**Background**

Small joinery and furniture shops rip boards, resaw thick timber and cut curves, often on one machine. They need a floor-standing vertical woodworking bandsaw. It is delivered without its table, which is fitted on site.

**Goals**

- Throat of at least 400 mm. Timber 330 mm high passes anywhere under the head.
- The band is guided to within 15 mm of the table for thin stock.
- Takes stock bands: 3,680 mm loops, 3 to 32 mm wide, 0.6 mm thick, all tensioned to at least 100 MPa.
- Band speeds of 600 and 900 m/min, each within 10%.
- At least 2 kW at the motor.
- The band can be slackened overnight and brought back to the same setting with one hand, using at most 200 N.
- Under 200 N of feed, the band's support above the timber gives way by at most 2 mm.
- Wheel bearings last 5,000 running hours.

**Constraints**

- 400 saws a year.
- Without table and with doors shut: at most 950 mm wide, 600 mm deep, 2,100 mm high and 180 kg. One person can move it on a level floor.
- Table: top 940 mm above the floor. Its two trunnions, 166 mm apart, have a radius of 85 mm about the band at table height; module 1.5 teeth behind the rear one tilt it. It tilts 45 degrees to the right. Table and timber weigh 1,000 N.
- Supply: 230 V, 50 Hz, 16 A socket. Two 100 mm extraction hoses.
- Indoors, in wood dust.
- An open door stops the drive, and it doesn't restart after a power cut. Fingers can't reach the returning band. The band is at rest within 10 s of switching off (EN 1807-1).
- The maker is a general machinery builder. Its own shops and regular suppliers cover machining, casting, forging, sheet and tube work, welding, extrusion, plastics, heat treatment, finishing and standard parts.

**Design reasoning**

## What the band asks of the saw

The 3,680 mm loop ties wheel size, throat and cutting height together. The main load is the band's tension. A 25 x 0.6 band has two runs, so 3.55 kN on the wheel gives 3,550 / (2 x 25 x 0.6) = 118 MPa, less a little for the wheel's weight. For the 32 mm band I allow 5.5 kN, and size the frame for that. The other loads are 200 N of feed at the upper guide and 1,000 N on the table's cradles.

## Choices weighed

| Choice | Taken | Alternative, and why it loses |
|---|---|---|
| Wheels | Two, 457 mm, centres 1,120 mm | 500 mm wheels on the same loop leave about 110 mm less between the rims, so cutting height falls to about 260 mm. 400 mm wheels leave a throat of about 385 mm. |
| Number of wheels | Two | Three 300 mm wheels would bend the band to 205,000 x 0.6 / 300 = 410 MPa, against 269 MPa here. |
| Frame | Welded sheet | A cast column with 6 mm walls weighs about 36 kg, against 20 kg in 3 mm sheet. |
| Tension | Screw through a spring | With a bare screw, 1 mm of wheel movement changes the stress by 2 / 3,680 x 205,000 = 111 MPa. With a 245 N/mm spring it changes by 8 MPa. |
| Slackening | Cam under the screw | Unwinding 14.5 mm takes 8 turns of M12 and loses the setting. |
| Drive | Two-step V-belt | A wheel on the motor's shaft would run the band at 2,010 m/min. |

## A frame that resists being pulled shut

The column is a closed, tapered box, 115 mm deep. Just under the head it is 112 mm wide, and the band pulls 296 mm from its centre: 5.5 kN x 296 mm = 1,630 N·m. Over a section modulus of 47 cm³ that is 35 MPa. Stiffness matters more than strength, so a closed beam under the roof keeps the head, which carries the guide post, from twisting.

The band rises through a channel beside the column. Its slot for changing the band is 6 mm wide, which keeps fingers out.

## Tension, release and tracking

The screw's collar stands on a needle bearing on top of a seat. The screw lifts a nut, the nut squeezes the spring, and the spring lifts the upper wheel's bracket along two rods. The pointer rides on the nut and the scale on the bracket, so the reading is the spring's squeeze, whatever the band's length.

The seat rests on a roller with 14 mm of throw. Turning the cam 120 degrees, from 4 degrees past top, lowers it 14 x (cos 4° - cos 116°) = 20.1 mm. That is more than the 14.5 mm squeeze at 3.55 kN. Being past top, the cam holds its lever on the stop.

The wheel overhangs the rods by 44 mm, so the band's pull swings the carriage's foot back against the tracking screw with 5.5 x 44 / 175 = 1.4 kN. Turning that screw tilts the wheel, and no return spring is needed.

The upper wheel's shaft is 25 mm where it enters the bracket. There 5.5 kN x 22 mm over 1,534 mm³ gives 79 MPa. The shaft stands still, and even three times that at its sharp shoulder stays under the 305 MPa at which normalised C45 yields.

## Holding the band at the cut

The post is 30 mm steel with a rack. At its lowest, the thrust roller hangs 429 mm below the post's bracket. With the section at the rack's roots, 200 N bends it 0.8 mm. A plain 20 mm post would bend 3.3 mm.

Each guide has two side rollers on eccentrics and a thrust roller behind the band. All slide fore and aft to suit 3 to 32 mm bands. Two extensions slide out of the upper guard as the post goes down, and keep the throat side of the band covered.

## Drive and circuit

The motor turns at 1,400 rpm. Pulleys of 85 and 280 mm give 425 rpm at the wheel, and 118 and 260 mm give 635 rpm. The motor's plate swings in slots to tighten the belt or change grooves.

The contactor's coil is in series with the stop button and both door switches, and holds itself on through its own contact. An open door or a power cut therefore drops it until start is pressed. The same contactor feeds the coil that holds the motor's spring-applied brake open, so the brake closes as it drops.

## Materials and processes at 400 a year

| Pieces | Material | Process | What it asks of the shape |
|---|---|---|---|
| Frame plates, housings, guards | S235, 1.5 to 12 mm | Laser, press brake, MIG weld, paint | Holes clear of bends; room for the torch; threads and fits cut after welding |
| Doors | DC01, 1.2 mm | Shallow draw | Round corners, even thickness |
| Wheels, wheel pulley | Cast aluminium AlSi7Mg | Sand cast, machine | Draft; stock on cut faces; bosses to clamp the wheel by |
| Tilt base | Cast iron | Sand cast, machine | Draft; stock on cut faces |
| Wheel bracket, tension nut, motor pulley | Cast iron bar | Saw, mill or turn | Plain blocks and rounds |
| Wheel shafts, guide rods, post, cam, seat | C45 | Turn or mill; rods, post and bearing seats ground | Chamfers, thread reliefs |
| Post bracket, guide bodies | Aluminium 6061-T6 | Mill, ream | Round inside corners |
| Panel, bezel, door knobs | ABS, PA6 | Mould | Draft, even walls |

The main bought parts are the motor, starter, switches, band, belt, tyres, spring, 6206 and 608 bearings, castors, feet and handwheels.

## Order of assembly

1. Weld the frame, cut its threads and fits, and paint it.
2. Fit castors, feet, lower shaft, motor, lower wheel and belt.
3. Fit the post in its bracket, then seat, screw, nut, spring and cam.
4. Hang the carriage, fit the door switches and the lamp, then the upper wheel.
5. Bolt on the tilt base and fit both guides.
6. Put on the band, tension and track it, then fit the guards.
7. Fit the control panel and the starter, and hang the doors.

## Check against the brief

| Target | Verdict |
|---|---|
| Throat 400 mm | Met: 442.5 mm |
| Height 330 mm | Met: 369 mm under the tension handwheel, the lowest point; 380 mm at the guide |
| Guide within 15 mm of table | Met: the side rollers touch the band 14 mm above the table, and the guide's body comes down to 2 mm. The post travels 258 mm down for that; with 255 mm the rollers would stay 17 mm up |
| Bands 3,680 mm, 3 to 32 mm wide | Path is 3,678 mm and the guides reach both widths; tracking of the narrowest to be tested |
| 100 MPa | To be tested: about 115 MPa at 25 mm wide; an estimated 119 MPa at 32 mm, since the wheel's rise and weight take part of the 5.5 kN, with little to spare on a long loop |
| 600 and 900 m/min | Met: 610 and 912 |
| 2 kW, 16 A socket | Met: 2.2 kW, overload relay at 14 A |
| Slackening, 200 N | Missed on the widest band: estimated 120 N with the 25 mm band, but at 5.5 kN the cam's peak torque grows from 25 to 46 N·m, which makes about 215 N. The lever must be 100 mm longer, for which the width has room, and then be tested |
| 2 mm under feed | To be tested: estimated 0.8 to 1.5 mm with the frame |
| Bearings 5,000 h | Met, even at a constant 5.5 kN and 635 rpm. On the lower wheel the belt pulls with about 0.5 kN, 37 mm behind the rear 6206, and loads the front one. With 18 mm between the two, the front one would carry 3.8 kN (rated 19.5 kN) and last about 3,500 h. Spacers set it 8 mm farther forward, so it carries (5.5 x 9 + 0.5 x 37) / 26 = 2.6 kN and lasts about 11,000 h; the rear one carries 2.4 kN. The upper wheel's bearings, with 2.75 kN each, last 9,300 h |
| 950 x 600 x 2,100 mm | Met: 825 x 595 x 1,902 mm, and 925 mm wide with the longer lever |
| 180 kg | Not shown: estimated 170 kg, with 3 kg for the brake. Both wheels and the wheel pulley are cast in aluminium, which saves about (2 x 1.4 + 0.8) dm³ x 4.5 kg/dm³ = 16 kg; in iron the saw would weigh 186 kg. The rear guard may add 9 kg, which leaves 1 kg: the masses must be summed with it drawn, and the 6 mm back plates lightened if need be; the finished saw is to be weighed |
| Moved by one person | To be tested: three 150 kg castors, one swivelling |
| Table at 45 degrees, 1,000 N | To be tested with the table; the lower guard stays 20 mm under its top |
| Two 100 mm hoses | Met: both spigots are 100 mm across |
| Door stop, no restart, fingers | Met by the circuit and the 6 mm slot: the returning band runs 24 mm behind it, where ISO 13857 asks 10 mm, or 20 mm for the 6.6 mm that the column's rounded corner leaves. The cutting run is still open behind, as told below |
| At rest in 10 s | Met: the motor's 8 N·m brake gives 8 x 2.2 = 18 N·m at the wheel. All that turns amounts to an estimated 0.33 kg·m² there, so from 635 rpm (66 rad/s) it stops in 0.33 x 66 / 18 = 1.2 s. Without a brake the band would run on for an estimated 9 to 13 s. The brake makes the motor 60 mm longer, where the saw's depth allows 65 mm, and has a hand release so that the band can be turned for tracking. |
| Indoors, in wood dust | Not shown: the wheel bearings are sealed, but the 608 rollers, motor and switches are listed without seals or protection class, which must be specified |

Two more needs stay open. With the screw at its stop the spring can be squeezed 22.5 mm, so the 20.1 mm release may leave up to 0.6 kN on the widest band. The cam's throw must grow to 16 mm, which lowers the seat 23 mm and brings the pull on the longer lever to about 180 N. The roller then sweeps 54 mm, so the cam and its bush must grow from 50 to 55 mm for it to pass through. 
The lower guard is open behind, and on top where the table lies. A hand can reach the running band from behind, so a rear guard must close that side up to the table; its room beside the trunnions and the tilted table is to be worked out.

That need is missed: the model below still lacks the rear guard, and can't be released without it.

design.py (build123d, millimetres) builds the pieces and their assembly, and ends with product, the parts list, where each made piece names the folder of its shop programs. Its other words: bodies: what moves as one, the first standing still; joins: how the copies of a body hold; joints: a tree, each at 0 in the pose drawn; stops: copies that meet at the end of a range; loops: pins that close a linkage; couples: gears, screws, belts and cables; followers: pushed along until they touch; springs: their two ends; cables: drawn only; order: each copy with the way it comes from, and how far; show: about six seconds of the product at work; along: threaded on before the wire is fixed; beside: lies by the product; carries: the load of its use; yearly: how many are made in a year; spec: the ratings, loads, sizes and flows of such a product. Part 1 of 3:

FILE: design.py
"""Vertical woodworking bandsaw, 18 inch, as it is delivered: the table is fitted on site."""
from math import acos, atan2, cos, degrees, pi, radians, sin, sqrt, tan

from build123d import *


# Frame. Its plates share one origin: on the floor, under the wheels' axes, in the front face.
SHEET, PLATE, LIP = 3, 6, 22
HEIGHT, DEPTH, DECK, BASE_TOP = 1900, 115, 812, 75
RIGHT, THROAT_X, COLUMN_X, COLUMN_FOOT, COLUMN_TOP = 272, -214, -240, -408, -327
BACK, SIDE, CEILING, UNDER_DECK = DEPTH - PLATE, RIGHT - SHEET, HEIGHT - SHEET, DECK - SHEET
TAPER = degrees(atan2(COLUMN_TOP - COLUMN_FOOT, HEIGHT - BASE_TOP))
FLOOR_Z, FLOOR_SLOPE = 1368, 6.3
BASE_AT, BASE_SIZE, BASE_R, SKIRT, SKIRT_T = (-50, 165), (750, 490), 30, 50, 4
BASE_T = 5
UNDER_BASE = BASE_TOP - BASE_T
FEET = [(x, y) for x in (-390, 290) for y in (-45, 375)]
ANCHORS = [(x, y) for x in (-200, 145) for y in (-60, 390)]
FOOT_NUT, FOOT_LIFT = (24, 13), 15  # DIN 929 M16; wound up, the feet let the saw down on its castors
CASTORS, CASTOR_H, CASTOR_D, PAD_T, TRAIL = [(-330, -35), (-330, 365), (255, 70)], 58, 45, 10, 18  # the third swivels
CASTOR_HOLES = [(x, y) for x in (-27, 27) for y in (-22, 22)]
ROOF_PLUGS = [(0, 96), (237, 70)]
UPRIGHT_Y, RIB_X, RIB_Y, RIB_FOOT = 99, 100, 72, 1400
BEAM_Z, BEAM_END, FLOOR_END = 1750, 196, 204  # a closed box under the roof keeps the head from twisting

# Wheels, band and drive
WHEEL_D, TYRE, CROWN, RIM_W, RIM_T, WEB, WHEEL_Y = 457, 3, 0.8, 36, 8, 8, 40
HUB_D, HUB_END, WEB_HOLE, WEB_PITCH, CLAMP_PCD = 100, 21, 100, 270, 380
LOWER_Z, CENTRES = 510, 1120
UPPER_Z = LOWER_Z + CENTRES
BEARING, CLIP_T, JOURNAL = (30, 62, 16), 2, 39  # 6206: bore, outside, width
REACH = 8  # spacers set the lower wheel's front bearing this much farther forward, against the belt's pull
SHAFT_Y, BEARING_SEAT = WHEEL_Y + BEARING[2] + CLIP_T / 2 - JOURNAL, BEARING[1] - 0.03  # N7: the outer ring turns
BAND_W, BAND_T, BAND_Y, TEETH, GULLET = 25, 0.6, 25, 290, 3
BAND_X, BAND_GAP, CHANNEL_GAP = (WHEEL_D + BAND_T) / 2, 10, 6  # the slots by which the band is changed; the column's keeps fingers out (ISO 13857)
BOSS_D, BOSS_BORE, BOSS_Y, BOSS_L, AIM_Y, TAIL_D = 60, 32, 72, 73, 132, 29
AIM_LAND, AIM_PLAY = 4, 0.5  # a short land, and room at shoulder and cap, let the lower shaft be aimed 1 degree each way
WHEEL_STEPS, MOTOR_STEPS, GROOVES = (280, 260), (85, 118), (9, 25)  # datum diameters of SPA grooves
PULLEY_Y, PULLEY_W, PULLEY_PCD, BELT_OVER, GROOVE_DEPTH = WHEEL_Y + HUB_END, 34, 82, 2.75, 13.8
MOTOR_AT, MOTOR_PLATE_T, MOTOR_SWING, PULLEY_HUB = (-130, 215), 10, 11, 56  # the swing gives the belt 21 mm each way
MOTOR_SHAFT, MOTOR_SPIGOT, MOTOR_PCD, KEY = (28, 60), 110, 130, (8, 7, 50)  # IEC 100 B14 face
MOTOR_BOLTS, MOTOR_HANDLE = [(-92, 60), (102, -45), (102, 80)], (-94, -80)  # the pivot has a weld nut, the others threads in the upright
MOTOR_Y, HUB_KEYWAY = DEPTH + MOTOR_PLATE_T, (8.06, 3.4)  # DIN 6885, D10

# Tensioner and tracking
SCREW_Y, PIVOT_Z, ROD_X, ROD_D, EYE_X, BAR_FLAT = 84, 1720, 45, 20, 69.5, 10
TIE_Z, TIE_T, TIE_BACK, BRACKET = 1539, 12, 16, (130, 44, 76)
TRACK_Z, TRACK_L, TRACK_BOSS = TIE_Z + TIE_T / 2, 50, (20, 13)  # the boss stops the tie bar before the wheel can rub
BRACKET_FOOT, SPRING_POCKET, SHANK_D = -40, 4, 25
SPRING_D, SPRING_BORE, SPRING_FREE, SPRING_FITTED = 40, 20.4, 115, 100.5  # ISO 10243 yellow, 245 N/mm: 3.55 kN as set, 5.5 kN at most
SPRING_Z = UPPER_Z + BRACKET_FOOT + SPRING_POCKET - SPRING_FITTED
SEAT_Z, SEAT_H, SEAT_W, SEAT_PLAY, SEAT_LEDGE = 1400, 50, 60, 0.3, 11
SEAT_BACK = BACK - SCREW_Y - SEAT_PLAY
SEAT_FRONT, NUT_FRONT = SEAT_BACK - 42, SEAT_BACK - 45
NUT_W, NUT_H, NUT_SPIGOT, NUT_TRAVEL, SCREW_D, LEAD = 140, 18, 6, (-14, 8), 12, 1.75  # M12, greased
THRUST_BEARING, RACE_T = (15, 28, 4), 1  # AXK 1528 between two AS 1528 washers
NUT_Z, SCREW_Z = SPRING_Z - NUT_H, 1322
POINTER_TIP, TICK = (-202, 1451), 2  # a tick is 0.5 kN
POINTER_Y, POINTER_T, POINTER_HOLES = 68.5, 1.5, [(-NUT_W / 2, y, NUT_H / 2) for y in (-4, 14)]  # in the nut's end
SCALE_Y, SCALE_T, SCALE_HOLES = 65, 2, [(-BRACKET[0] / 2, 15, z) for z in (-25, 5)]  # in the wheel bracket's side
CAM_Z, CAM_D, THROW, PAST_CENTRE, RELEASE = 1410, 50, 14, 4, 120
CAM_ROLLER, CAM_STUD, STUD_SHANK = (22, 12), (10, 23), 11  # track roller KR 22, M10 x 1
CAM_BUSH, COVER_BUSH = (CAM_D, 55, 20), (20, 23, 10)  # ISO 3547: bore, outside, length
DROP = THROW * (cos(radians(PAST_CENTRE)) - cos(radians(RELEASE - PAST_CENTRE)))  # more than the spring is squeezed
SINK = DROP - (SPRING_FREE - SPRING_FITTED) + 0.7  # the released wheel follows the spring down by its weight
HOUSING_D, HOUSING_L, COVER_T, LEVER_D, LEVER_Y, CRANK = 84, 50, COVER_BUSH[2], 18, 30, 44
LEVER_RUN, LEVER_BEND, GRIP_AT = (-15, 55, 110, 360), 50, 305
CAM_SCREWS = [(34.5 * cos(radians(a)), 34.5 * sin(radians(a))) for a in (165, 240, 315)]

# Guide post and guides. A guide's origin lies in the band, level with its side rollers.
POST_X, POST_Y, POST_D, POST_L, POST_TRAVEL = BAND_X - 3, 88, 30, 500, (-258, 120)
MODULE, PINION_TEETH, PINION_W, PINION_L, BACKLASH, SPINDLE = 1.5, 20, 18, 30, 0.15, 12
PINION_R = MODULE * PINION_TEETH / 2
PINION_Y, PINION_Z, LOCK_Z, DOG_Z = POST_Y + POST_D / 2 - MODULE + PINION_R, 1474, 1422, 1490
BOX_X, BOX_Y, BOX_Z = (196, 266), (66, 146), (1410, 1516)  # post bracket
BOX_SCREWS, JACKS = [[(x, z) for x in (205, 257) for z in zs] for zs in ((1433, 1490), (1422, 1501))]  # the bracket lies on the hood; jack screws lift an end of it to set the post parallel to the band
HOOD_T, HOOD_TOP = 4, 1525
HOOD_Y = BOX_Y[1] + HOOD_T
WASHER_FREE, WASHER_FITTED, KNOB_WASHER = 2, 1.6, 1.8  # rubber: they brake the post when it is unlocked, and the door knobs
UPPER_GUIDE_Z, LOWER_GUIDE_Z, SOCKET = 1212, 866, (50, 78)
POST_Z = UPPER_GUIDE_Z + SOCKET[0]
ROLLER, ROLLER_GAP, ROLLER_Y, SPACER = (8, 22, 7), 0.5, 30, 1.6  # 608
ROLLER_X = BAND_T / 2 + ROLLER_GAP + ROLLER[1] / 2
ECCENTRIC_D, ECCENTRICITY, COLLAR = 14, 1.5, (20, 8)
THRUST_D, THRUST_L, THRUST_FLAT, THRUST_KEY, THRUST_END, THRUST_Z = 16, 58, 6, 6.5, 13, 27
THRUST_X, THRUST_Y = -ROLLER[2] / 2 - SPACER - THRUST_FLAT, BAND_Y + BAND_W + ROLLER_GAP + ROLLER[1] / 2
GUIDE_X, GUIDE_Y, GUIDE_STEP, KNOB_Y, THRUST_KNOB_Y, THRUST_FRONT, SOCKET_FRONT = 28, (58, 108), 18, 68, 90, 80, 68  # room to set the rollers to any band of 3 to 32 on the tyres' crown
GUARD_T, GUARD_SCREWS, DOG_DEPTH = 1.5, [(POST_Y, 64), (POST_Y, 30)], 3
GUARD_LEFT, GUARD_Y, GUARD_Z = -ROLLER_X - 11, (10, 64), (14, 455)
# The guard's left wall ends under the wheel. Two extensions slide out of it as the post goes down: the inner one's
# ear lands on the housing's floor, and its screws then lift the middle one
WALL_TOP, NEST, INNER_FOOT, EAR, OVERLAP = 175, GUARD_T + 0.4, 37, (194 - BAND_X, 182, 194), 20
SLIDE_SLOT, MIDDLE_X, MIDDLE_PIN, INNER_X, INNER_PINS = 4.3, -4, 24, 7, (150, 180)
INNER_OUT, MIDDLE_OUT = -POST_TRAVEL[0], WALL_TOP - GUARD_Z[0] - OVERLAP

# Tilt base: the table's trunnions lie in its cradles, centred on the band at table height
TABLE_Z, CRADLE_R, CRADLE_X, CRADLE_TOP = 940, 85, (148, 266), 889
CRADLES, ARCH_Y = [(-46, -22), (120, 144)], (176, 193)
TILT_Z, TILT_TOP, DRAFT = 824, 840, 1.5
TILT_BOLTS, GUIDE_BOLTS = [(135, 20), (135, 95), (175, 30)], [(-58, 65), (-58, 97)]
GEAR_AT, WORM_D, WORM_L, BUSH_L = (178, 858), 24, 20, 27
WORM_AT = (GEAR_AT[0] - PINION_R - WORM_D / 2 - 0.4, ARCH_Y[0] - 1 - PINION_W / 2)
POINTER_AT, WING_AT, PEG_AT, STOP_AT, BRUSH_Z = (252, 162), (24, 795), (42, 787), (-95, 797), 765
LOW_GUARD_X, LOW_GUARD_Y, LOW_GUARD_Z, LOW_ROOF = 201, (13, 50), (780, 866, 897), (39, 31)  # shallow enough to pass between the front cradle and the rollers
STOP_W, STOP_SWING = 40, 93  # just past upright, so that the table's weight keeps the zero stop on its peg
STOP_PEG = (STOP_AT[0] - (STOP_W / 2 + 5) * tan(radians(STOP_SWING / 2)), STOP_AT[1] - STOP_W / 2 - 5)

# Doors
DOOR_X, DOOR_T, DOOR_GAP, DOOR_EDGE, DOOR_BOW, DOOR_R = (-295, 268), 1.2, 3, 22, 45, 5
UPPER_DOOR, LOWER_DOOR, TOP_FACET, FOOT_FACET = (FLOOR_Z, CEILING), (92, 803), 47, 20
DOOR_MID, DOOR_W = sum(DOOR_X) / 2, DOOR_X[1] - DOOR_X[0]
BOW_R = (DOOR_W / 2) ** 2 / (2 * (DOOR_BOW - DOOR_EDGE)) + (DOOR_BOW - DOOR_EDGE) / 2
KNUCKLE_D, KNUCKLE_L, KNUCKLE_OFF, HINGE_PIN = 15, 40, 0.75, 8
HINGE_X, HINGE_Y = DOOR_X[0] - KNUCKLE_D / 2 - KNUCKLE_OFF, -KNUCKLE_D / 2 - KNUCKLE_OFF
HINGES, LATCHES = (1797, 1465, 659, 231), (1640, 486)
LATCH_Y, LATCH_D, LATCH_H, LATCH_WALL, CATCH_D, CLINCH_HOLE = 20, 72, 14, 3, 6, 8.75
CATCH_Y, KNOB_FLOOR = LATCH_Y - LATCH_D / 2 + LATCH_WALL + CATCH_D / 2 + 0.2, 6.1
WINDOW_AT, WINDOW_Y, OPENING, BEZEL, BEZEL_H, PANE, PANE_T = (-205, 1441), -24, (68, 76), (84, 100), 7, (79, 86), 3
BEZEL_SCREWS = [(x, z) for x in (-30, 30) for z in (-46, 46)]
LABEL_Z, LABEL, SEAL_W, SEAL_SQUEEZE = 1698, (228, 110), 5, 1
SIGHT_AT, SIGHT, SIGHT_SCREWS = (44, 1770), (52, 86), (-51, 51)

# Dust ports, for 100 mm hose
PORT_D, PORT_T, SPIGOT_L, FUNNEL_L, PORT_SQUARE, PORT_ANGLE, PORT_Y, PORT_LIP = 100, 2, 50, 30, 104, 32, 60, 648
REAR_PORT = (150, 150)

# Electrics
PANEL_AT, PANEL, PANEL_H, PANEL_WALL = (-301, 1088), (86, 130), 6, 2.5
PANEL_SCREWS = [(x, z) for x in (-34, 34) for z in (-56, 56)]
STOP_BUTTON, START_BUTTON, ROCKER, BUTTON_HOLE = (0, 26), (-15, -20), (19, -20), 22.5  # IEC 60947-5-1 holes
KEY_X, KEY_IN, SWITCH_Y, SWITCH_Z, SWITCH_SCREWS = 203, 66, 35, 199, (-15, 15)
KEY_Y, KEY_BLADE, KEY_PITCH, KEY_BRACKET = -2, (14, 3, 35), 26, (52, 40)  # the switch maker's key
LAMP_AT, LAMP_SCREWS = (142, 45), (-20, 20)
STARTER_AT, STARTER_SCREWS = (-305, 650), [(x, z) for x in (-35, 35) for z in (-100, 100)]
CABLE_SPOTS, EARTH_Z, CLIP_ARM = [(COLUMN_X, 85, 130), (COLUMN_X, 85, 1375), (COLUMN_X, RIB_Y - 16, 1880)], 510, 10

X, Y, Z = Vector(1, 0, 0), Vector(0, 1, 0), Vector(0, 0, 1)
CUT, KEEP, UPRIGHT = Mode.SUBTRACT, Mode.INTERSECT, (Align.CENTER, Align.CENTER, Align.MIN)


def at(x, y, z, way=Z, across=None):
    """A place whose z axis points the given way."""
    return Plane((x, y, z), across or (Y if abs(way.X) > 0.99 else X), way).location


def front(y):
    """A sketch plane at y, with x to the right and z up; it faces the operator."""
    return Plane.XZ.offset(-y)


def floor_z(x):
    return FLOOR_Z + x * tan(radians(FLOOR_SLOPE))


FLOOR = Pos(0, 0, FLOOR_Z) * Rot(0, -FLOOR_SLOPE, 0)
PORT = Pos(RIGHT, PORT_Y, PORT_LIP) * Rot(0, 90 + PORT_ANGLE, 0) * Pos(-PORT_SQUARE / 2, 0, 1)
CAM = Pos(0, DEPTH, CAM_Z) * Rot(0, PAST_CENTRE, 0)
# Cable clips, each at its screw; the lead runs along the clip's x
BASE_CLIPS = [at(x, 75, BASE_TOP) for x in (-190, -20, 150)]
FLOOR_CLIPS = [at(-180, 60, SHEET, Z, -Y), at(-110, 22, SHEET, Z, -X), at(100, 22, SHEET, Z, -X)]
BEAM_CLIPS = [at(x, RIB_Y, CABLE_SPOTS[2][2] - CLIP_ARM, -Y) for x in (-130, 130)]


# ---- Features that many pieces share

def block(xs, ys, zs, mode=Mode.ADD):
    with Locations((xs[0], ys[0], zs[0])):
        Box(xs[1] - xs[0], ys[1] - ys[0], zs[1] - zs[0], align=Align.MIN, mode=mode)


def boss(d, length, way, *spots, mode=Mode.ADD):
    with Locations(*[at(*spot, way) for spot in spots]):
        Cylinder(d / 2, length, align=UPRIGHT, mode=mode)


def holes(d, depth, way, *spots):
    boss(d, depth, way, *spots, mode=CUT)


def prism(plane, corners, length, radius=0, taper=0, mode=Mode.ADD):
    with BuildSketch(plane) as outline:
        Polygon(*corners, align=None)
        if radius:
            fillet(outline.vertices(), radius)
    extrude(outline.sketch, length, dir=plane.z_dir, taper=taper, mode=mode)


def slab(plane, size, radius, length, spots=((0, 0),), taper=0, mode=Mode.ADD):
    with BuildSketch(plane) as outline, Locations(*spots):
        RectangleRounded(*size, radius)
    extrude(outline.sketch, length, taper=taper, mode=mode)


def folded(plane, corners, t, length):
    """Sheet with square bends of inside radius t. The corners run anticlockwise round its outside."""
    outside = [Vector(c) for c in corners]
    inward = [Z.cross((b - a).normalized()) * t for a, b in zip(outside, outside[1:])]
    inside = [p + a + b for p, a, b in zip(outside, [Vector(), *inward], [*inward, Vector()])]
    with BuildSketch(plane) as section:
        with BuildLine():
            FilletPolyline(*outside, radius=2 * t)
            FilletPolyline(*inside, radius=t)
            Line(outside[0], inside[0])
            Line(outside[-1], inside[-1])
        make_face()
    extrude(section.sketch, length, dir=plane.z_dir)


def revolved(corners, mode=Mode.ADD):
    """A profile of (radius, z) corners, turned about z."""
    with BuildSketch(Plane.XZ) as profile:
        Polygon(*corners, align=None)
    revolve(profile.sketch, Axis.Z, mode=mode)


def shaft(*steps, start=0, edge=0.5):
    """Steps of (diameter, length) along z, with both ends chamfered."""
    corners, z = [], start
    for d, length in steps:
        corners += [(d / 2, z), (d / 2, z + length)]
        z += length
    first, last = corners[0][0], corners[-1][0]
    revolved([(0, start), (first - edge, start), (first, start + edge), *corners[1:-1], (last, z - edge), (last - edge, z), (0, z)])


def ring(bore, outside, height, start=0, mode=Mode.ADD):
    revolved([(bore / 2, start), (outside / 2, start), (outside / 2, start + height), (bore / 2, start + height)], mode)


def hexagon(flats, height, start=0, mode=Mode.ADD):
    with BuildSketch(Plane.XY.offset(start)) as outline:
        RegularPolygon(flats / 2, 6, major_radius=False)
    extrude(outline.sketch, height, mode=mode)


def spread(centre, spots, y):
    """Points of a pattern in an upright plate."""
    return [(centre[0] + u, y, centre[1] + v) for u, v in spots]


def circle(d, count, start=0):
    return [(d / 2 * cos(a := radians(start + 360 * k / count)), d / 2 * sin(a)) for k in range(count)]


# ---- Frame: one weldment

def make_base_plate():
    with BuildPart() as p:
        slab(Plane.XY.offset(UNDER_BASE), BASE_SIZE, BASE_R, BASE_T, [BASE_AT])
        holes(17, BASE_T, Z, *[(x, y, UNDER_BASE) for x, y in FEET])
        holes(11, BASE_T, Z, *[(x, y, UNDER_BASE) for x, y in ANCHORS])
        holes(4, BASE_T, -Z, *[clip.position for clip in BASE_CLIPS])
    return p.part


def make_skirt():
    with BuildPart() as p:
        slab(Plane.XY, BASE_SIZE, BASE_R, SKIRT)
        slab(Plane.XY, [s - 2 * SKIRT_T for s in BASE_SIZE], BASE_R - SKIRT_T, SKIRT, mode=CUT)
        block((-0.5, 0.5), (0, BASE_SIZE[1]), (0, SKIRT), CUT)  # butt seam
        holes(10, SKIRT_T, -X, (BASE_SIZE[0] / 2, -25, SKIRT / 2))
    return p.part


def make_castor_pad():
    with BuildPart() as p:
        slab(Plane.XY, (76, 66), 6, PAD_T)
        holes(6, PAD_T, Z, *[(x, y, 0) for x, y in CASTOR_HOLES])
    return p.part


COLUMN = [(COLUMN_FOOT, BASE_TOP), (COLUMN_X, BASE_TOP), (COLUMN_X, CEILING), (COLUMN_TOP, CEILING)]


def make_column_front():
    with BuildPart() as p:
        folded(Plane.XY.offset(BASE_TOP), [(COLUMN_FOOT, 0), (COLUMN_X, 0), (COLUMN_X, DEPTH)], SHEET, CEILING - BASE_TOP)
        prism(front(DEPTH), COLUMN, DEPTH, mode=KEEP)
        slab(front(SHEET), (68, 98), 4, SHEET, [PANEL_AT], mode=CUT)
        holes(3, SHEET, Y, *spread(PANEL_AT, PANEL_SCREWS, 0))
        holes(16, SHEET, -X, *CABLE_SPOTS)
    return p.part


def make_column_back():
    slant = Plane(Pos(COLUMN_FOOT, 0, BASE_TOP) * Rot(0, TAPER, 0)).offset(-10)
    with BuildPart() as p:
        folded(slant, [(200, DEPTH), (0, DEPTH), (0, SHEET)], SHEET, HEIGHT)
        block((COLUMN_FOOT - 1, COLUMN_X - SHEET), (0, DEPTH), (BASE_TOP, CEILING), KEEP)
        holes(5, SHEET, -Y, *spread(STARTER_AT, STARTER_SCREWS, DEPTH), (STARTER_AT[0], DEPTH, EARTH_Z))
        holes(25, SHEET, -Y, (STARTER_AT[0], DEPTH, STARTER_AT[1]))
    return p.part


def make_column_cap():
    with BuildPart() as p:
        block((COLUMN_TOP, COLUMN_X), (0, DEPTH), (CEILING, HEIGHT))
    return p.part


def make_band_channel():
    with BuildPart() as p:
        folded(Plane.XY.offset(UNDER_DECK), [(COLUMN_X + CHANNEL_GAP, 0), (THROAT_X, 0), (THROAT_X, DEPTH), (COLUMN_X, DEPTH)], 2, FLOOR_Z - UNDER_DECK)
        split(bisect_by=Plane(FLOOR), keep=Keep.BOTTOM)
    return p.part


def make_lower_back():
    with BuildPart() as p:
        block((COLUMN_X, SIDE), (BACK, DEPTH), (BASE_TOP, UNDER_DECK))
        for d, (x, z) in (BOSS_D + 0.4, (0, LOWER_Z)), (132, MOTOR_AT), (PORT_D - 2 * PORT_T, REAR_PORT), (8.5, STOP_AT), (6, STOP_PEG):
            holes(d, PLATE, Y, (x, BACK, z))
        holes(11, PLATE, Y, *spread(MOTOR_AT, MOTOR_BOLTS, BACK))
    return p.part

def make_upright():
    with BuildPart() as p:
        block((-42, 42), (UPRIGHT_Y, BACK), (BASE_TOP, UNDER_DECK))
        holes(BOSS_D + 0.4, 10, Y, (0, UPRIGHT_Y, LOWER_Z))
        holes(6, 10, Y, *spread((0, BRUSH_Z + 20), [(-10, 0), (10, 0)], UPRIGHT_Y))
        holes(10, 10, Y, *spread(MOTOR_AT, MOTOR_BOLTS[1:], UPRIGHT_Y))
    return p.part


def make_shaft_boss():
    with BuildPart() as p:
        shaft((BOSS_D, BOSS_L), edge=1)
        holes(BOSS_BORE, BOSS_L, Z, (0, 0, 0))
        for way in X, Y, -X, -Y:
            holes(10, BOSS_D / 2, way, (0, 0, AIM_Y - BOSS_Y))
    return p.part

def make_lower_side():
    with BuildPart() as p:
        folded(Plane.XY.offset(BASE_TOP), [(RIGHT - LIP, 0), (RIGHT, 0), (RIGHT, DEPTH)], SHEET, UNDER_DECK - BASE_TOP)
        slab(Plane.YZ.offset(SIDE), (84, 108), 6, SHEET, [(PORT_Y + 2, PORT_LIP + 58)], mode=CUT)
        holes(CLINCH_HOLE, SHEET, X, (SIDE, LATCH_Y, LATCHES[1]), (SIDE, *WING_AT))
        holes(3, SHEET, X, (SIDE, *PEG_AT))
        holes(4.5, SHEET, X, *[(SIDE, SWITCH_Y, SWITCH_Z + z) for z in SWITCH_SCREWS])
    return p.part


def make_sill():
    with BuildPart() as p:
        block((COLUMN_X, RIGHT - LIP), (0, SHEET), (BASE_TOP, BASE_TOP + 30))
    return p.part


BAND_SLOT = (BAND_X - BAND_GAP / 2, BAND_X + BAND_GAP / 2), (0, BAND_Y + 37)


def make_deck():
    with BuildPart() as p:
        folded(Plane.YZ.offset(THROAT_X), [(DEPTH, DECK), (0, DECK), (0, DECK - LIP)], SHEET, RIGHT - THROAT_X)
        block((BAND_X, RIGHT), (0, 2 * SHEET), (DECK - LIP, DECK), CUT)
        block(*BAND_SLOT, (DECK - LIP, DECK), CUT)
        holes(14, SHEET, -Z, *[(x, y, DECK) for x, y in TILT_BOLTS])
    return p.part


def make_deck_pad():
    with BuildPart() as p:
        block((75, SIDE), (2 * SHEET, DEPTH - SHEET), (DECK, TILT_Z))
        block(*BAND_SLOT, (DECK, TILT_Z), CUT)
        holes(10, TILT_Z - DECK, Z, *[(x, y, DECK) for x, y in TILT_BOLTS])
    return p.part


def make_upper_back():
    notch = BOX_X[0] - 1, HOOD_TOP - HOOD_T
    with BuildPart() as p:
        prism(front(DEPTH), [(COLUMN_X, floor_z(COLUMN_X)), (notch[0], floor_z(notch[0])), notch, (SIDE, notch[1]), (SIDE, CEILING), (COLUMN_X, CEILING)], PLATE)
        holes(CAM_D + 0.5, PLATE, Y, (0, BACK, CAM_Z))
        holes(TRACK_BOSS[0] + 0.4, PLATE, Y, (ROD_X, BACK, TRACK_Z))
        holes(12.5, PLATE, Y, (-EYE_X, BACK, PIVOT_Z), (EYE_X, BACK, PIVOT_Z))
    return p.part


def make_tracking_boss():
    with BuildPart() as p:
        ring(10, *TRACK_BOSS)
    return p.part


def make_rib():
    with BuildPart() as p:
        block((-PLATE / 2, PLATE / 2), (RIB_Y, BACK), (RIB_FOOT, BEAM_Z))
    return p.part


def make_head_beam():
    with BuildPart() as p:
        folded(Plane.YZ.offset(COLUMN_X), [(RIB_Y, CEILING), (RIB_Y, BEAM_Z), (BACK, BEAM_Z)], SHEET, BEAM_END - COLUMN_X)
        holes(4, SHEET, Y, *[clip.position for clip in BEAM_CLIPS])
    return p.part


def make_beam_end():  # it closes the beam, and reaches down to the post's hood
    with BuildPart() as p:
        block((BEAM_END, BEAM_END + PLATE), (RIB_Y, BACK), (HOOD_TOP, CEILING))
    return p.part


def make_seat_guide():
    x, y = SEAT_W / 2 + SEAT_PLAY + SHEET, SCREW_Y + SEAT_FRONT - SEAT_PLAY - SHEET
    with BuildPart() as p:
        folded(Plane.XY.offset(SEAT_Z - 22), [(-x, BACK), (-x, y), (x, y), (x, BACK)], SHEET, 60)
    return p.part


def make_upper_side():
    foot, rear = floor_z(DOOR_X[1]), HOOD_Y
    with BuildPart() as p:
        folded(Plane.XY.offset(foot), [(RIGHT - LIP, 0), (RIGHT, 0), (RIGHT, rear)], SHEET, CEILING - foot)
        block((SIDE, RIGHT), (DEPTH, rear), (HOOD_TOP, CEILING), CUT)
        slab(Plane.YZ.offset(SIDE), SIGHT, 6, SHEET, [SIGHT_AT], mode=CUT)
        holes(4.5, SHEET, X, *[(SIDE, SIGHT_AT[0], SIGHT_AT[1] + z) for z in SIGHT_SCREWS])
        for d, y, z in (CLINCH_HOLE, LATCH_Y, LATCHES[0]), (20, PINION_Y, PINION_Z), (12, POST_Y, LOCK_Z):
            holes(d, SHEET, X, (SIDE, y, z))
    return p.part


def make_post_hood():
    left, rear = BOX_X[0] - 4, HOOD_Y
    with BuildPart() as p:
        folded(Plane.YZ.offset(left), [(rear, floor_z(DOOR_X[1])), (rear, HOOD_TOP), (DEPTH, HOOD_TOP)], HOOD_T, SIDE - left)
        holes(9, HOOD_T, -Y, *spread((0, 0), BOX_SCREWS, rear), (POST_X + PINION_L / 2, rear, PINION_Z))
        holes(6, HOOD_T, -Y, *spread((0, 0), JACKS, rear))
    return p.part


def make_roof():
    with BuildPart() as p:
        folded(Plane.YZ.offset(COLUMN_X), [(DEPTH, HEIGHT), (0, HEIGHT), (0, HEIGHT - LIP)], SHEET, RIGHT - COLUMN_X)
        block((RIGHT - LIP, RIGHT), (0, 2 * SHEET), (HEIGHT - LIP, HEIGHT), CUT)
        holes(12, SHEET, Z, *[(x, y, CEILING) for x, y in ROOF_PLUGS])
        holes(4.5, SHEET, Z, *[(KEY_X + x, SWITCH_Y, CEILING) for x in SWITCH_SCREWS])
    return p.part


def make_housing_floor():
    with BuildPart() as p:
        folded(Plane.YZ.offset(THROAT_X - 3), [(0, LIP), (0, 0), (BACK, 0)], SHEET, FLOOR_END - THROAT_X + 3)
        block((BOX_X[0], FLOOR_END), (GUARD_Y[1], BACK), (0, SHEET), CUT)
        block((FLOOR_END - 14, FLOOR_END), (0, 3 * SHEET), (0, LIP), CUT)  # the guard's ear comes out here
        holes(4, SHEET, -Z, *[clip.position for clip in FLOOR_CLIPS])
        holes(24, SHEET, Z, (0, SCREW_Y, 0))
        holes(16.5, SHEET, Z, (*LAMP_AT, 0))
        holes(4.5, SHEET, Z, *[(LAMP_AT[0] + x, LAMP_AT[1], 0) for x in LAMP_SCREWS])
    return p.part


def make_port_hood():
    half, run = PORT_SQUARE / 2, 1 + (PORT_SQUARE - 2 * PORT_T) * tan(radians(PORT_ANGLE))
    with BuildPart() as p:
        folded(Plane.XY.offset(-run), [(half, half), (-half, half), (-half, -half), (half, -half)], PORT_T, run)
        split(bisect_by=Plane(PORT.inverse() * at(RIGHT, 0, 0, X)))
    return p.part


def funnel_body(inset):
    """From the hood's square to the spigot's round."""
    with BuildPart() as p:
        with BuildSketch():
            RectangleRounded(PORT_SQUARE - 2 * inset, PORT_SQUARE - 2 * inset, 10 - inset)
        with BuildSketch(Plane.XY.offset(FUNNEL_L)):
            RectangleRounded(PORT_D - 2 * inset, PORT_D - 2 * inset, PORT_D / 2 - inset - 0.5)
        loft(ruled=True)
        split(bisect_by=Plane.XY.offset(FUNNEL_L - inset), keep=Keep.BOTTOM)
    return p.part


def make_port_funnel():
    with BuildPart() as p:
        add(funnel_body(0))
        add(funnel_body(PORT_T), mode=CUT)
        holes(PORT_D - 12, FUNNEL_L, Z, (0, 0, 0))
    return p.part


def make_spigot():
    with BuildPart() as p:
        ring(PORT_D - 2 * PORT_T, PORT_D, SPIGOT_L)
    return p.part


def make_grille():
    cells = [cell for cell in GridLocations(14, 14, 6, 6).locations if cell.position.length < 42]
    with BuildPart() as p:
        with BuildSketch():
            Circle(PORT_D / 2 - PORT_T - 0.1)
            with BuildSketch(mode=CUT):
                with Locations(*cells):
                    Rectangle(11.5, 11.5)
                Circle(PORT_D / 2 - PORT_T - 3.5, mode=KEEP)
        extrude(amount=PORT_T)
    return p.part


# ---- Doors

def door_body(zs, slope, inset):
    """The room within a door's skin, inset from its outside: a bow with a sloping facet at head and foot."""
    foot = Pos(0, 0, zs[0]) * Rot(0, -slope, 0)
    depth = DOOR_BOW - DOOR_EDGE + 2
    with BuildPart() as p:
        with BuildSketch(Plane.XY.offset(zs[0] - 50)) as plan:
            with Locations((DOOR_MID, BOW_R - DOOR_BOW)):
                Circle(BOW_R - inset)
            with Locations((DOOR_MID, 0)):
                Rectangle(DOOR_W - 2 * inset, 4 * DOOR_BOW, mode=KEEP)
            fillet(plan.vertices().sort_by(Axis.Y)[:2], DOOR_R - inset)
        extrude(amount=zs[1] - zs[0] + 100)
        for end, way, facet in (Pos(0, 0, zs[1]), -1, TOP_FACET), (foot, 1, FOOT_FACET):
            with BuildSketch(Plane(end * Plane.YZ.location)) as side:
                Polygon((DOOR_BOW, 0), (depth - DOOR_BOW, 0), (-depth - DOOR_BOW, 2 * way * facet), (-depth - DOOR_BOW, way * HEIGHT), (DOOR_BOW, way * HEIGHT), align=None)
                fillet(side.vertices().sort_by_distance((depth - DOOR_BOW, 0))[0], DOOR_R)
                if inset:
                    offset(amount=-inset)
            extrude(amount=DOOR_W, both=True, mode=KEEP)
        prism(front(DOOR_BOW), door_outline(zs, slope, inset), 3 * DOOR_BOW, 2 * DOOR_R - inset, mode=KEEP)
    return p.part


def door_outline(zs, slope, inset):
    left, right = DOOR_X[0] + inset, DOOR_X[1] - inset
    return [*[(x, zs[0] + x * tan(radians(slope)) + inset / cos(radians(slope))) for x in (left, right)], (right, zs[1] - inset), (left, zs[1] - inset)]


def dents(inset):
    """The pocket for the window and the shallow field for the nameplate, grown by inset."""
    with BuildPart() as p:
        with BuildSketch(front(-DOOR_BOW - 1)), Locations((DOOR_MID, LABEL_Z)):
            RectangleRounded(LABEL[0] + inset, LABEL[1] + inset, 12)
        extrude(amount=-8, taper=45)
        boss(2 * (BOW_R - 2 - inset), HEIGHT, Z, (DOOR_MID, BOW_R - DOOR_BOW, 0), mode=CUT)
        slab(front(WINDOW_Y + inset), (BEZEL[0] + 4 + inset, BEZEL[1] + 10 + inset), 8 + inset / 2, DOOR_EDGE, [WINDOW_AT], taper=-40)
    return p.part


def make_lower_door():
    with BuildPart() as p:
        add(door_body(LOWER_DOOR, 0, 0))
        add(door_body(LOWER_DOOR, 0, DOOR_T), mode=CUT)
        split(bisect_by=front(-DOOR_GAP))
    return p.part


def make_upper_door():
    with BuildPart() as p:
        add(door_body(UPPER_DOOR, FLOOR_SLOPE, 0) - dents(0))
        add(door_body(UPPER_DOOR, FLOOR_SLOPE, DOOR_T) - dents(DOOR_T), mode=CUT)
        split(bisect_by=front(-DOOR_GAP))
        slab(front(0), OPENING, 3, DOOR_BOW, [WINDOW_AT], mode=CUT)
        holes(2.5, DOOR_BOW, -Y, *spread(WINDOW_AT, BEZEL_SCREWS, 0))
    return p.part


def inside_door(x):
    """The y of a door's inner face."""
    return BOW_R - DOOR_BOW - sqrt((BOW_R - DOOR_T) ** 2 - (x - DOOR_MID) ** 2)


def make_knuckle():
    with BuildPart() as p:
        boss(KNUCKLE_D, KNUCKLE_L, Z, (KNUCKLE_OFF, 0, 0))
        holes(HINGE_PIN + 0.3, KNUCKLE_L, Z, (0, 0, 0))
    return p.part


def make_hinge_pin():
    with BuildPart() as p:
        shaft((HINGE_PIN, 2 * KNUCKLE_L - 4), (12, 3), start=4 - 2 * KNUCKLE_L)
    return p.part


def make_catch_pin():
    with BuildPart() as p:
        shaft((12, 4), (CATCH_D, 10))
    return p.part


def make_key_bracket():
    """Its legs stand on the door's bow, and its web square to the switch. It takes the key level or upright."""
    half, high = KEY_BRACKET[0] / 2, KEY_BRACKET[1]
    with BuildPart() as p:
        folded(Plane.XY.offset(-high / 2), [(half, inside_door(KEY_X + half)), (half, KEY_Y), (-half, KEY_Y), (-half, inside_door(KEY_X - half + SHEET))], SHEET, high)
        holes(4, SHEET, -Y, *spread((0, 0), circle(KEY_PITCH, 4), KEY_Y))
    return p.part


def knob_gap():
    """The way out for the catch pin, with a ramp to each side that draws the door in."""
    with BuildPart() as p:
        with BuildSketch():
            with Locations((9.4, 0)):
                Circle(26)
            with Locations((LATCH_D / 2, 0)):
                Rectangle(8, 16)
            split(bisect_by=Plane.YZ.offset(20))
        extrude(amount=LATCH_H - LATCH_WALL, taper=2)
    return p.part


def make_door_knob():
    """A cup: its rim closes round the door's catch pin, and a gap in the rim lets the pin out."""
    r, inside = LATCH_D / 2, LATCH_H - LATCH_WALL
    with BuildPart() as p:
        revolved([(r, 0), (r - 0.3, LATCH_H), (7.4, LATCH_H), (7.2, KNOB_FLOOR), (4.1, KNOB_FLOOR), (4.1, 0), (8.5, 0), (9.5, inside), (r - LATCH_WALL - 0.2, inside), (r - LATCH_WALL, 0)])
        fillet(p.edges().filter_by(GeomType.CIRCLE).group_by(Axis.Z)[-1].sort_by(SortBy.RADIUS)[-1], 2)
        add(knob_gap(), mode=CUT)
    return p.part


def bezel_hollow():
    with BuildPart() as p:
        slab(Plane.XY, [s - 4.4 for s in BEZEL], 6, BEZEL_H - 2, taper=2)
        slab(Plane.XY.offset(PANE_T), [s + 3.6 for s in OPENING], 4.8, BEZEL_H, taper=-2, mode=CUT)
    return p.part


def make_bezel():
    with BuildPart() as p:
        slab(Plane.XY, BEZEL, 8, BEZEL_H, taper=2)
        add(bezel_hollow(), mode=CUT)
        with Locations(*BEZEL_SCREWS):
            Cone(2.4, 2.6, BEZEL_H - 1, align=UPRIGHT)
            Cone(0.88, 0.8, BEZEL_H - 1.1, align=UPRIGHT, mode=CUT)
        slab(Plane.XY, OPENING, 3, BEZEL_H, taper=-2, mode=CUT)
    return p.part


def make_door_pane():
    with BuildPart() as p:
        slab(Plane.XY, PANE, 3, PANE_T)
    return p.part


def make_side_pane():
    with BuildPart() as p:
        slab(Plane.XY, (SIGHT[0] + 12, SIGHT[1] + 32), 6, SHEET)
        holes(4.5, SHEET, Z, *[(0, y, 0) for y in SIGHT_SCREWS])
    return p.part


# ---- Wheels and drive

def wheel_blank(stock=0):
    """The casting, parted at the middle of its web, with stock on the faces that are cut."""
    rim, hub, side = WHEEL_D / 2 - TYRE, HUB_D / 2, RIM_W / 2
    half = [(rim + stock, side), (rim - RIM_T, side), (rim - RIM_T - 1, WEB / 2), (hub + 1, WEB / 2)]
    with BuildPart() as p:
        with BuildSketch(Plane.XZ) as profile:
            Polygon(*[(r, -z) for r, z in half], (hub, -side - REACH), (0, -side - REACH), (0, HUB_END + stock), (hub, HUB_END + stock), *half[::-1], (rim + 1.2 * stock, 0), align=None)
            fillet([v for v in profile.vertices() if abs(abs(v.Y) + abs(v.Z) - WEB / 2) < 0.01], 4)
        revolve()
        with Locations(*[(x, y, -side) for x, y in circle(CLAMP_PCD, 6)]):  # the wheel is clamped on these while its rim is cut
            Cone(8, 9, side, align=UPRIGHT)
        fillet([e for e in p.edges().filter_by(GeomType.CIRCLE) if 8.5 < e.radius < 9], 3)
        for x, y in circle(WEB_PITCH, 6, 30):
            for way in 1, -1:
                with Locations(at(x, y, 0, Z * way)):
                    Cone(WEB_HOLE / 2, WEB_HOLE / 2 + 0.3, WEB, align=UPRIGHT, mode=CUT)
    return p.part


def make_wheel():  # too large for the lathe: the rim is milled true to the bore
    """Once cut, it is balanced on a mandrel by drilling into the heavy side of its rim."""
    with BuildPart() as p:
        add(wheel_blank())
        holes(BEARING_SEAT, 2 * RIM_W, Z, (0, 0, -RIM_W))
        holes(BEARING[1] + 3, CLIP_T + 0.1, Z, (0, 0, -CLIP_T / 2 - 0.05))  # groove for DIN 472 62
        holes(8, 24, -Z, *[(x, y, HUB_END) for x, y in circle(PULLEY_PCD, 3)])
        holes(5.5, RIM_W, Z, *[(x, y, -RIM_W / 2) for x, y in circle(CLAMP_PCD, 6)])
    return p.part


def make_outer_spacer():
    with BuildPart() as p:
        ring(54, BEARING[1] - 0.2, REACH)
    return p.part


def make_inner_spacer():
    with BuildPart() as p:
        ring(BEARING[0] + 0.1, 40, CLIP_T + REACH)
    return p.part


def axle(*steps, reach=0):
    """The journal for two bearings and a DIN 471 30 circlip, then further steps."""
    groove = JOURNAL - 2 * BEARING[2] - CLIP_T - 1.6
    shaft((BEARING[0], groove), (28.6, 1.6), (BEARING[0], JOURNAL + reach - groove - 1.6), *steps, edge=1)


def make_upper_shaft():
    with BuildPart() as p:
        axle((38, SCREW_Y - BRACKET[1] / 2 - SHAFT_Y - JOURNAL), (SHANK_D + 0.03, BRACKET[1] - 1))
    return p.part


def make_lower_shaft():
    with BuildPart() as p:
        axle((38, BOSS_Y - AIM_PLAY - SHAFT_Y - JOURNAL), (BOSS_BORE - 0.1, AIM_PLAY + AIM_LAND), (TAIL_D, BOSS_L + AIM_PLAY - AIM_LAND), reach=REACH)
        holes(8, 25, -Z, (0, 0, BOSS_Y + BOSS_L + AIM_PLAY - SHAFT_Y + REACH))
    return p.part


def make_shaft_cap():
    with BuildPart() as p:
        ring(9, BOSS_D - 4, PLATE)
    return p.part


def belt_half(depth, angle=38):
    """Half the width of an SPA groove, at a depth under its rim."""
    return 5.5 + (BELT_OVER - depth) * tan(radians(angle / 2))


def grooves(steps, angle):
    """The outline of a two-step pulley, from front to back."""
    corners, top, root = [], belt_half(0, angle), belt_half(GROOVE_DEPTH, angle)
    for d, z, ends in zip(steps, GROOVES, ((0, PULLEY_W / 2), (PULLEY_W / 2, PULLEY_W))):
        r = d / 2 + BELT_OVER
        corners += [(r, ends[0]), (r, z - top), (r - GROOVE_DEPTH, z - root), (r - GROOVE_DEPTH, z + root), (r, z + top), (r, ends[1])]
    return corners


def make_wheel_pulley():
    inner, spigot = min(WHEEL_STEPS) / 2 - 18, BEARING_SEAT / 2 - 0.03
    with BuildPart() as p:
        revolved([(26, -3), (spigot, -3), (spigot, 0), *grooves(WHEEL_STEPS, 38), (inner + 1, PULLEY_W), (inner, WEB), (26, WEB)])
        fillet([e for e in p.edges().filter_by(GeomType.CIRCLE) if abs(e.radius - inner) < 0.01], 4)
        holes(9, WEB, Z, *[(x, y, 0) for x, y in circle(PULLEY_PCD, 3)])
    return p.part


def make_motor_pulley():
    length, r = PULLEY_W + 16, MOTOR_SHAFT[0] / 2
    with BuildPart() as p:
        revolved([(r, 0), *grooves(MOTOR_STEPS, 34), (PULLEY_HUB / 2, PULLEY_W), (PULLEY_HUB / 2, length), (r, length)])
        block((0, r + HUB_KEYWAY[1]), (-HUB_KEYWAY[0] / 2, HUB_KEYWAY[0] / 2), (0, length), CUT)
        holes(8, PULLEY_HUB / 2, X, (0, 0, PULLEY_W + 8))
    return p.part

def make_motor_plate():
    pivot = MOTOR_BOLTS[0]
    with BuildPart() as p:
        prism(Plane.XY, [(-112, 78), (-112, -98), (90, -104), (142, -10), (116, 140), (70, 140)], MOTOR_PLATE_T, 16)
        holes(MOTOR_SPIGOT + 0.3, MOTOR_PLATE_T, Z, (0, 0, 0))
        holes(11, MOTOR_PLATE_T, Z, (*pivot, 0))
        holes(8, MOTOR_PLATE_T, Z, (*MOTOR_HANDLE, 0))
        with BuildSketch():
            for x, y in MOTOR_BOLTS[1:]:
                arm = Vector(x, y) - Vector(pivot)
                middle = degrees(atan2(arm.Y, arm.X))
                SlotArc(Edge.make_circle(arm.length, Plane((*pivot, 0)), middle - MOTOR_SWING, middle + MOTOR_SWING), 11.5)
        extrude(amount=MOTOR_PLATE_T, mode=CUT)
        with Locations(*[(x, y, MOTOR_PLATE_T) for x, y in circle(MOTOR_PCD, 4, 45)]):
            CounterSinkHole(4.5, 9.25, counter_sink_angle=90)
    return p.part


def make_brush_bracket():
    with BuildPart() as p:
        folded(Plane.YZ.offset(-20), [(WHEEL_Y - 16, 0), (UPRIGHT_Y, 0), (UPRIGHT_Y, 30)], 2, 40)
        slab(front(UPRIGHT_Y), (6.6, 13), 3.2, 2, [(-10, 20), (10, 20)], mode=CUT)  # slots, to set the brush on the tyre
        holes(4.5, 2, Z, (-10, WHEEL_Y, 0), (10, WHEEL_Y, 0))
    return p.part

# ---- Carriage, tensioner and quick release

def make_pivot_bar():
    half = EYE_X - 7.5
    with BuildPart() as p:
        shaft((11.9, 15), (28, 2 * half), (11.9, 15), start=-half - 15)
        block((BAR_FLAT, 14), (-14, 14), (-half, half), CUT)
        holes(12, 28, X, (-14, 0, -ROD_X), (-14, 0, ROD_X))
    return p.part


def make_guide_rod():
    with BuildPart() as p:
        shaft((ROD_D - 0.06, PIVOT_Z - BAR_FLAT - TIE_Z - TIE_T), (9.4, 3.5), (12, 16.5))
        holes(8, 20, Z, (0, 0, 0))
        holes(6, ROD_D, X, (-ROD_D / 2, 0, PIVOT_Z - TIE_Z - 36))  # for a tommy bar
    return p.part


def make_tie_bar():
    with BuildPart() as p:
        with BuildSketch():
            with Locations((0, TIE_BACK - 25)):
                RectangleRounded(2 * ROD_X + 30, 50, 5)
            with Locations((0, 20)):
                SlotCenterToCenter(40, SPRING_D + 8, rotation=90, mode=CUT)
        extrude(amount=TIE_T)
        holes(8.5, TIE_T, Z, (-ROD_X, 0, 0), (ROD_X, 0, 0))
    return p.part


def make_wheel_bracket():
    top = BRACKET_FOOT + BRACKET[2]
    with BuildPart() as p:
        with Locations((0, 0, BRACKET_FOOT)):
            Box(*BRACKET, align=UPRIGHT)
        holes(ROD_D, BRACKET[2], -Z, (-ROD_X, 0, top), (ROD_X, 0, top))
        holes(SHANK_D, BRACKET[1], Y, (0, -BRACKET[1] / 2, 0))
        holes(SPRING_D + 0.6, SPRING_POCKET, Z, (0, 0, BRACKET_FOOT))
        holes(10, top, Z, (0, 0, 0))
        holes(4, 12, X, *SCALE_HOLES)
    return p.part


def make_spring():
    with BuildPart() as p:
        ring(SPRING_BORE, SPRING_D, SPRING_FITTED)
    return p.part


GROOVE_TOP, GROOVE_R = CAM_Z + THROW * cos(radians(PAST_CENTRE)) + CAM_ROLLER[0] / 2 - SEAT_Z, 0.5


def make_seat():
    """The cam's roller runs under the hardened roof of its groove."""
    high = CAM_ROLLER[0] + 0.4
    with BuildPart() as p:
        block((-SEAT_W / 2, SEAT_W / 2), (SEAT_FRONT, SEAT_BACK), (0, SEAT_H))
        chamfer(p.edges().filter_by(Axis.Z).group_by(Axis.Y)[0], 3)
        slab(Plane.YZ.offset(-SEAT_W / 2), (2 * (SEAT_BACK - SEAT_LEDGE), high), GROOVE_R, SEAT_W, [(SEAT_BACK, GROOVE_TOP - high / 2)], mode=CUT)
        holes(THRUST_BEARING[0] + 0.2, SEAT_H, Z, (0, 0, 0))
    return p.part


def make_tension_nut():
    """Its wide back runs on the frame, so that it can't turn and swing the pointer into the wheel."""
    with BuildPart() as p:
        block((-NUT_W / 2, NUT_W / 2), (NUT_FRONT, SEAT_BACK), (0, NUT_H))
        boss(SPRING_BORE - 0.4, NUT_SPIGOT, Z, (0, 0, NUT_H))
        holes(SCREW_D, NUT_H + NUT_SPIGOT, Z, (0, 0, 0))
        holes(4, 12, X, *POINTER_HOLES)
    return p.part


SCREW_TOP = SPRING_Z + NUT_SPIGOT + NUT_TRAVEL[1]


def make_tension_screw():
    stem, collar, thread = THRUST_BEARING[0] - 0.05, SEAT_Z + SEAT_H + THRUST_BEARING[2], NUT_Z + NUT_TRAVEL[0]
    steps = [(SPINDLE - 0.03, SCREW_Z + 26), (stem, SEAT_Z - 1.65), (12, SEAT_Z - 0.3), (stem, collar), (THRUST_BEARING[1], thread), (9.4, thread + 4), (SCREW_D, SCREW_TOP)]
    with BuildPart() as p:
        shaft(*[(d, z - below) for (d, z), (_, below) in zip(steps, [(0, SCREW_Z), *steps])])
        holes(5, 14, -Z, (0, 0, SCREW_TOP - SCREW_Z))
        holes(4.1, SPINDLE, -X, (SPINDLE / 2, 0, 15))  # for the handwheel's dog screw
    return p.part


def make_pointer():
    """An angle on the nut's end. Its blade passes behind the wheel's rim, just before the rib."""
    root, tip, level, y, top = -NUT_W / 2, POINTER_TIP[0], POINTER_TIP[1] - NUT_Z, POINTER_Y - SCREW_Y, NUT_H - 2
    with BuildPart() as p:
        folded(Plane.XY.offset(level - 5), [(tip, y), (root, y), (root, SEAT_BACK - 3)], POINTER_T, top - level + 5)
        outline = [(root, 2), (root, top), (root - 12, top), (tip + 12, level + 5), (tip, level + 0.6), (tip, level - 0.6), (tip + 12, level - 5), (root - 10, 2)]
        prism(front(SEAT_BACK), outline, SEAT_BACK - y, mode=KEEP)
        holes(4.5, POINTER_T, -X, *POINTER_HOLES)
    return p.part


def make_scale():
    """It hangs from the wheel bracket and the pointer rides on the nut, so they show the spring's squeeze with any band."""
    root, edge, zero = -BRACKET[0] / 2, POINTER_TIP[0] - 1, POINTER_TIP[1] - (SPRING_FREE - SPRING_FITTED) - UPPER_Z
    left, foot, top, y = edge - 28, zero - 12, BRACKET_FOOT + 60, SCALE_Y - SCREW_Y
    with BuildPart() as p:
        folded(Plane.XY.offset(foot), [(left, y), (root, y), (root, BRACKET[1] / 2)], SCALE_T, top - foot)
        outline = [(left, foot), (edge, foot), (edge, foot + 66), (root - 16, BRACKET_FOOT), (root, BRACKET_FOOT), (root, top), (root - 16, top), (left, foot + 80)]
        prism(front(BRACKET[1] / 2), outline, BRACKET[1], mode=KEEP)
        slab(Plane.YZ.offset(root - SCALE_T), (4.5, 9), 2.2, SCALE_T, [hole[1:] for hole in SCALE_HOLES], mode=CUT)  # slots, to set the zero
        for k in range(12):
            block((edge - (11 if k % 2 else 18), edge - 1), (y, y + 0.3), (zero + TICK * k - 0.1, zero + TICK * k + 0.1), CUT)
    return p.part


def make_cam():
    """The lever lies along x; the roller stands above the axis and carries the seat. Each end runs in a bush."""
    with BuildPart() as p:
        boss(CAM_D - 0.1, HOUSING_L + PLATE - 0.4, Y, (0, 0.2 - PLATE, 0))
        boss(COVER_BUSH[0] - 0.08, COVER_T, Y, (0, HOUSING_L - 0.2, 0))
        holes(CAM_STUD[0], CAM_STUD[1] + 3, Y, (0, 0.2 - PLATE, THROW))
        holes(LEVER_D + 0.1, CAM_D, X, (-CAM_D / 2, LEVER_Y, 0))
        holes(8, HOUSING_L + COVER_T - LEVER_Y, Y, (0, LEVER_Y, 0))
    return p.part


def make_cam_housing():
    """The ends of the notch stop the lever."""
    r, far = LEVER_D / 2, HOUSING_D
    ends = [Vector(x, y).rotate(Axis.Z, a - PAST_CENTRE) for x, y, a in ((0, -r, 0), (far, -r, 0), (2 * far, 0, RELEASE / 2), (far, r, RELEASE), (0, r, RELEASE))]
    with BuildPart() as p:
        boss(HOUSING_D, HOUSING_L, Y, (0, 0, 0))
        holes(CAM_BUSH[1], HOUSING_L, Y, (0, 0, 0))
        prism(front(HOUSING_L), ends, HOUSING_L - LEVER_Y + r + 1, mode=CUT)
        holes(6, 14, -Y, *spread((0, 0), CAM_SCREWS, HOUSING_L))
    return p.part


def make_cam_cover():
    with BuildPart() as p:
        ring(COVER_BUSH[1], HOUSING_D, COVER_T)
        holes(6.6, COVER_T, Z, *[(x, y, 0) for x, y in CAM_SCREWS])
    return p.part


def make_lever():
    with BuildPart() as p:
        with BuildLine() as path:
            FilletPolyline(*zip(LEVER_RUN, (0, 0, CRANK, CRANK)), radius=LEVER_BEND)
        with BuildSketch(Plane.YZ.offset(LEVER_RUN[0])):
            Circle(LEVER_D / 2)
        sweep(path=path.line)
    return p.part


# ---- Guide post and guides

RACK_PITCH, RACK_GAPS, KEYWAY = pi * MODULE, range(-29, 59), (5.6, 4)


def make_post():
    pitch_y, mesh, slope = POST_D / 2 - MODULE, PINION_Z - POST_Z, tan(radians(20))
    root, tip = [RACK_PITCH / 4 + BACKLASH / 2 + h * MODULE * slope for h in (-1.25, 2)]
    with BuildPart() as p:
        shaft((POST_D - 0.06, POST_L), edge=1)
        with BuildSketch(Plane.YZ), Locations(*[(pitch_y, mesh + k * RACK_PITCH) for k in RACK_GAPS]):
            Polygon((-1.25 * MODULE, -root), (2 * MODULE, -tip), (2 * MODULE, tip), (-1.25 * MODULE, root), align=None)
        extrude(amount=POST_D, both=True, mode=CUT)
        with BuildSketch(Plane.YZ.offset(-POST_D / 2)), Locations((0, DOG_Z - POST_Z - sum(POST_TRAVEL) / 2)):  # keyway
            SlotCenterToCenter(POST_TRAVEL[1] - POST_TRAVEL[0], KEYWAY[0], rotation=90)
        extrude(amount=KEYWAY[1], mode=CUT)
        holes(8, 20, -X, (POST_D / 2, 0, GUARD_SCREWS[0][1] - SOCKET[0]))
        holes(KEYWAY[0], DOG_DEPTH, X, (-POST_D / 2, 0, GUARD_SCREWS[0][1] - SOCKET[0]))  # for the guide's own screw
    return p.part


def make_post_bracket():
    with BuildPart() as p:
        block(BOX_X, BOX_Y, BOX_Z)
        holes(POST_D, BOX_Z[1] - BOX_Z[0], Z, (POST_X, POST_Y, BOX_Z[0]))
        slab(front(BOX_Y[1]), (PINION_L + WASHER_FITTED, 54), 8.5, BOX_Y[1] - PINION_Y + PINION_R + 3, [(POST_X + (PINION_L + WASHER_FITTED - PINION_W) / 2 - 0.05, PINION_Z)], mode=CUT)
        holes(SPINDLE, BOX_X[1] - BOX_X[0], X, (BOX_X[0], PINION_Y, PINION_Z))
        holes(8, POST_X - BOX_X[0], X, (BOX_X[0], POST_Y, DOG_Z))
        holes(8, BOX_X[1] - POST_X, X, (POST_X, POST_Y, LOCK_Z))
        holes(8, 20, -Y, *spread((0, 0), BOX_SCREWS, BOX_Y[1]))
    return p.part
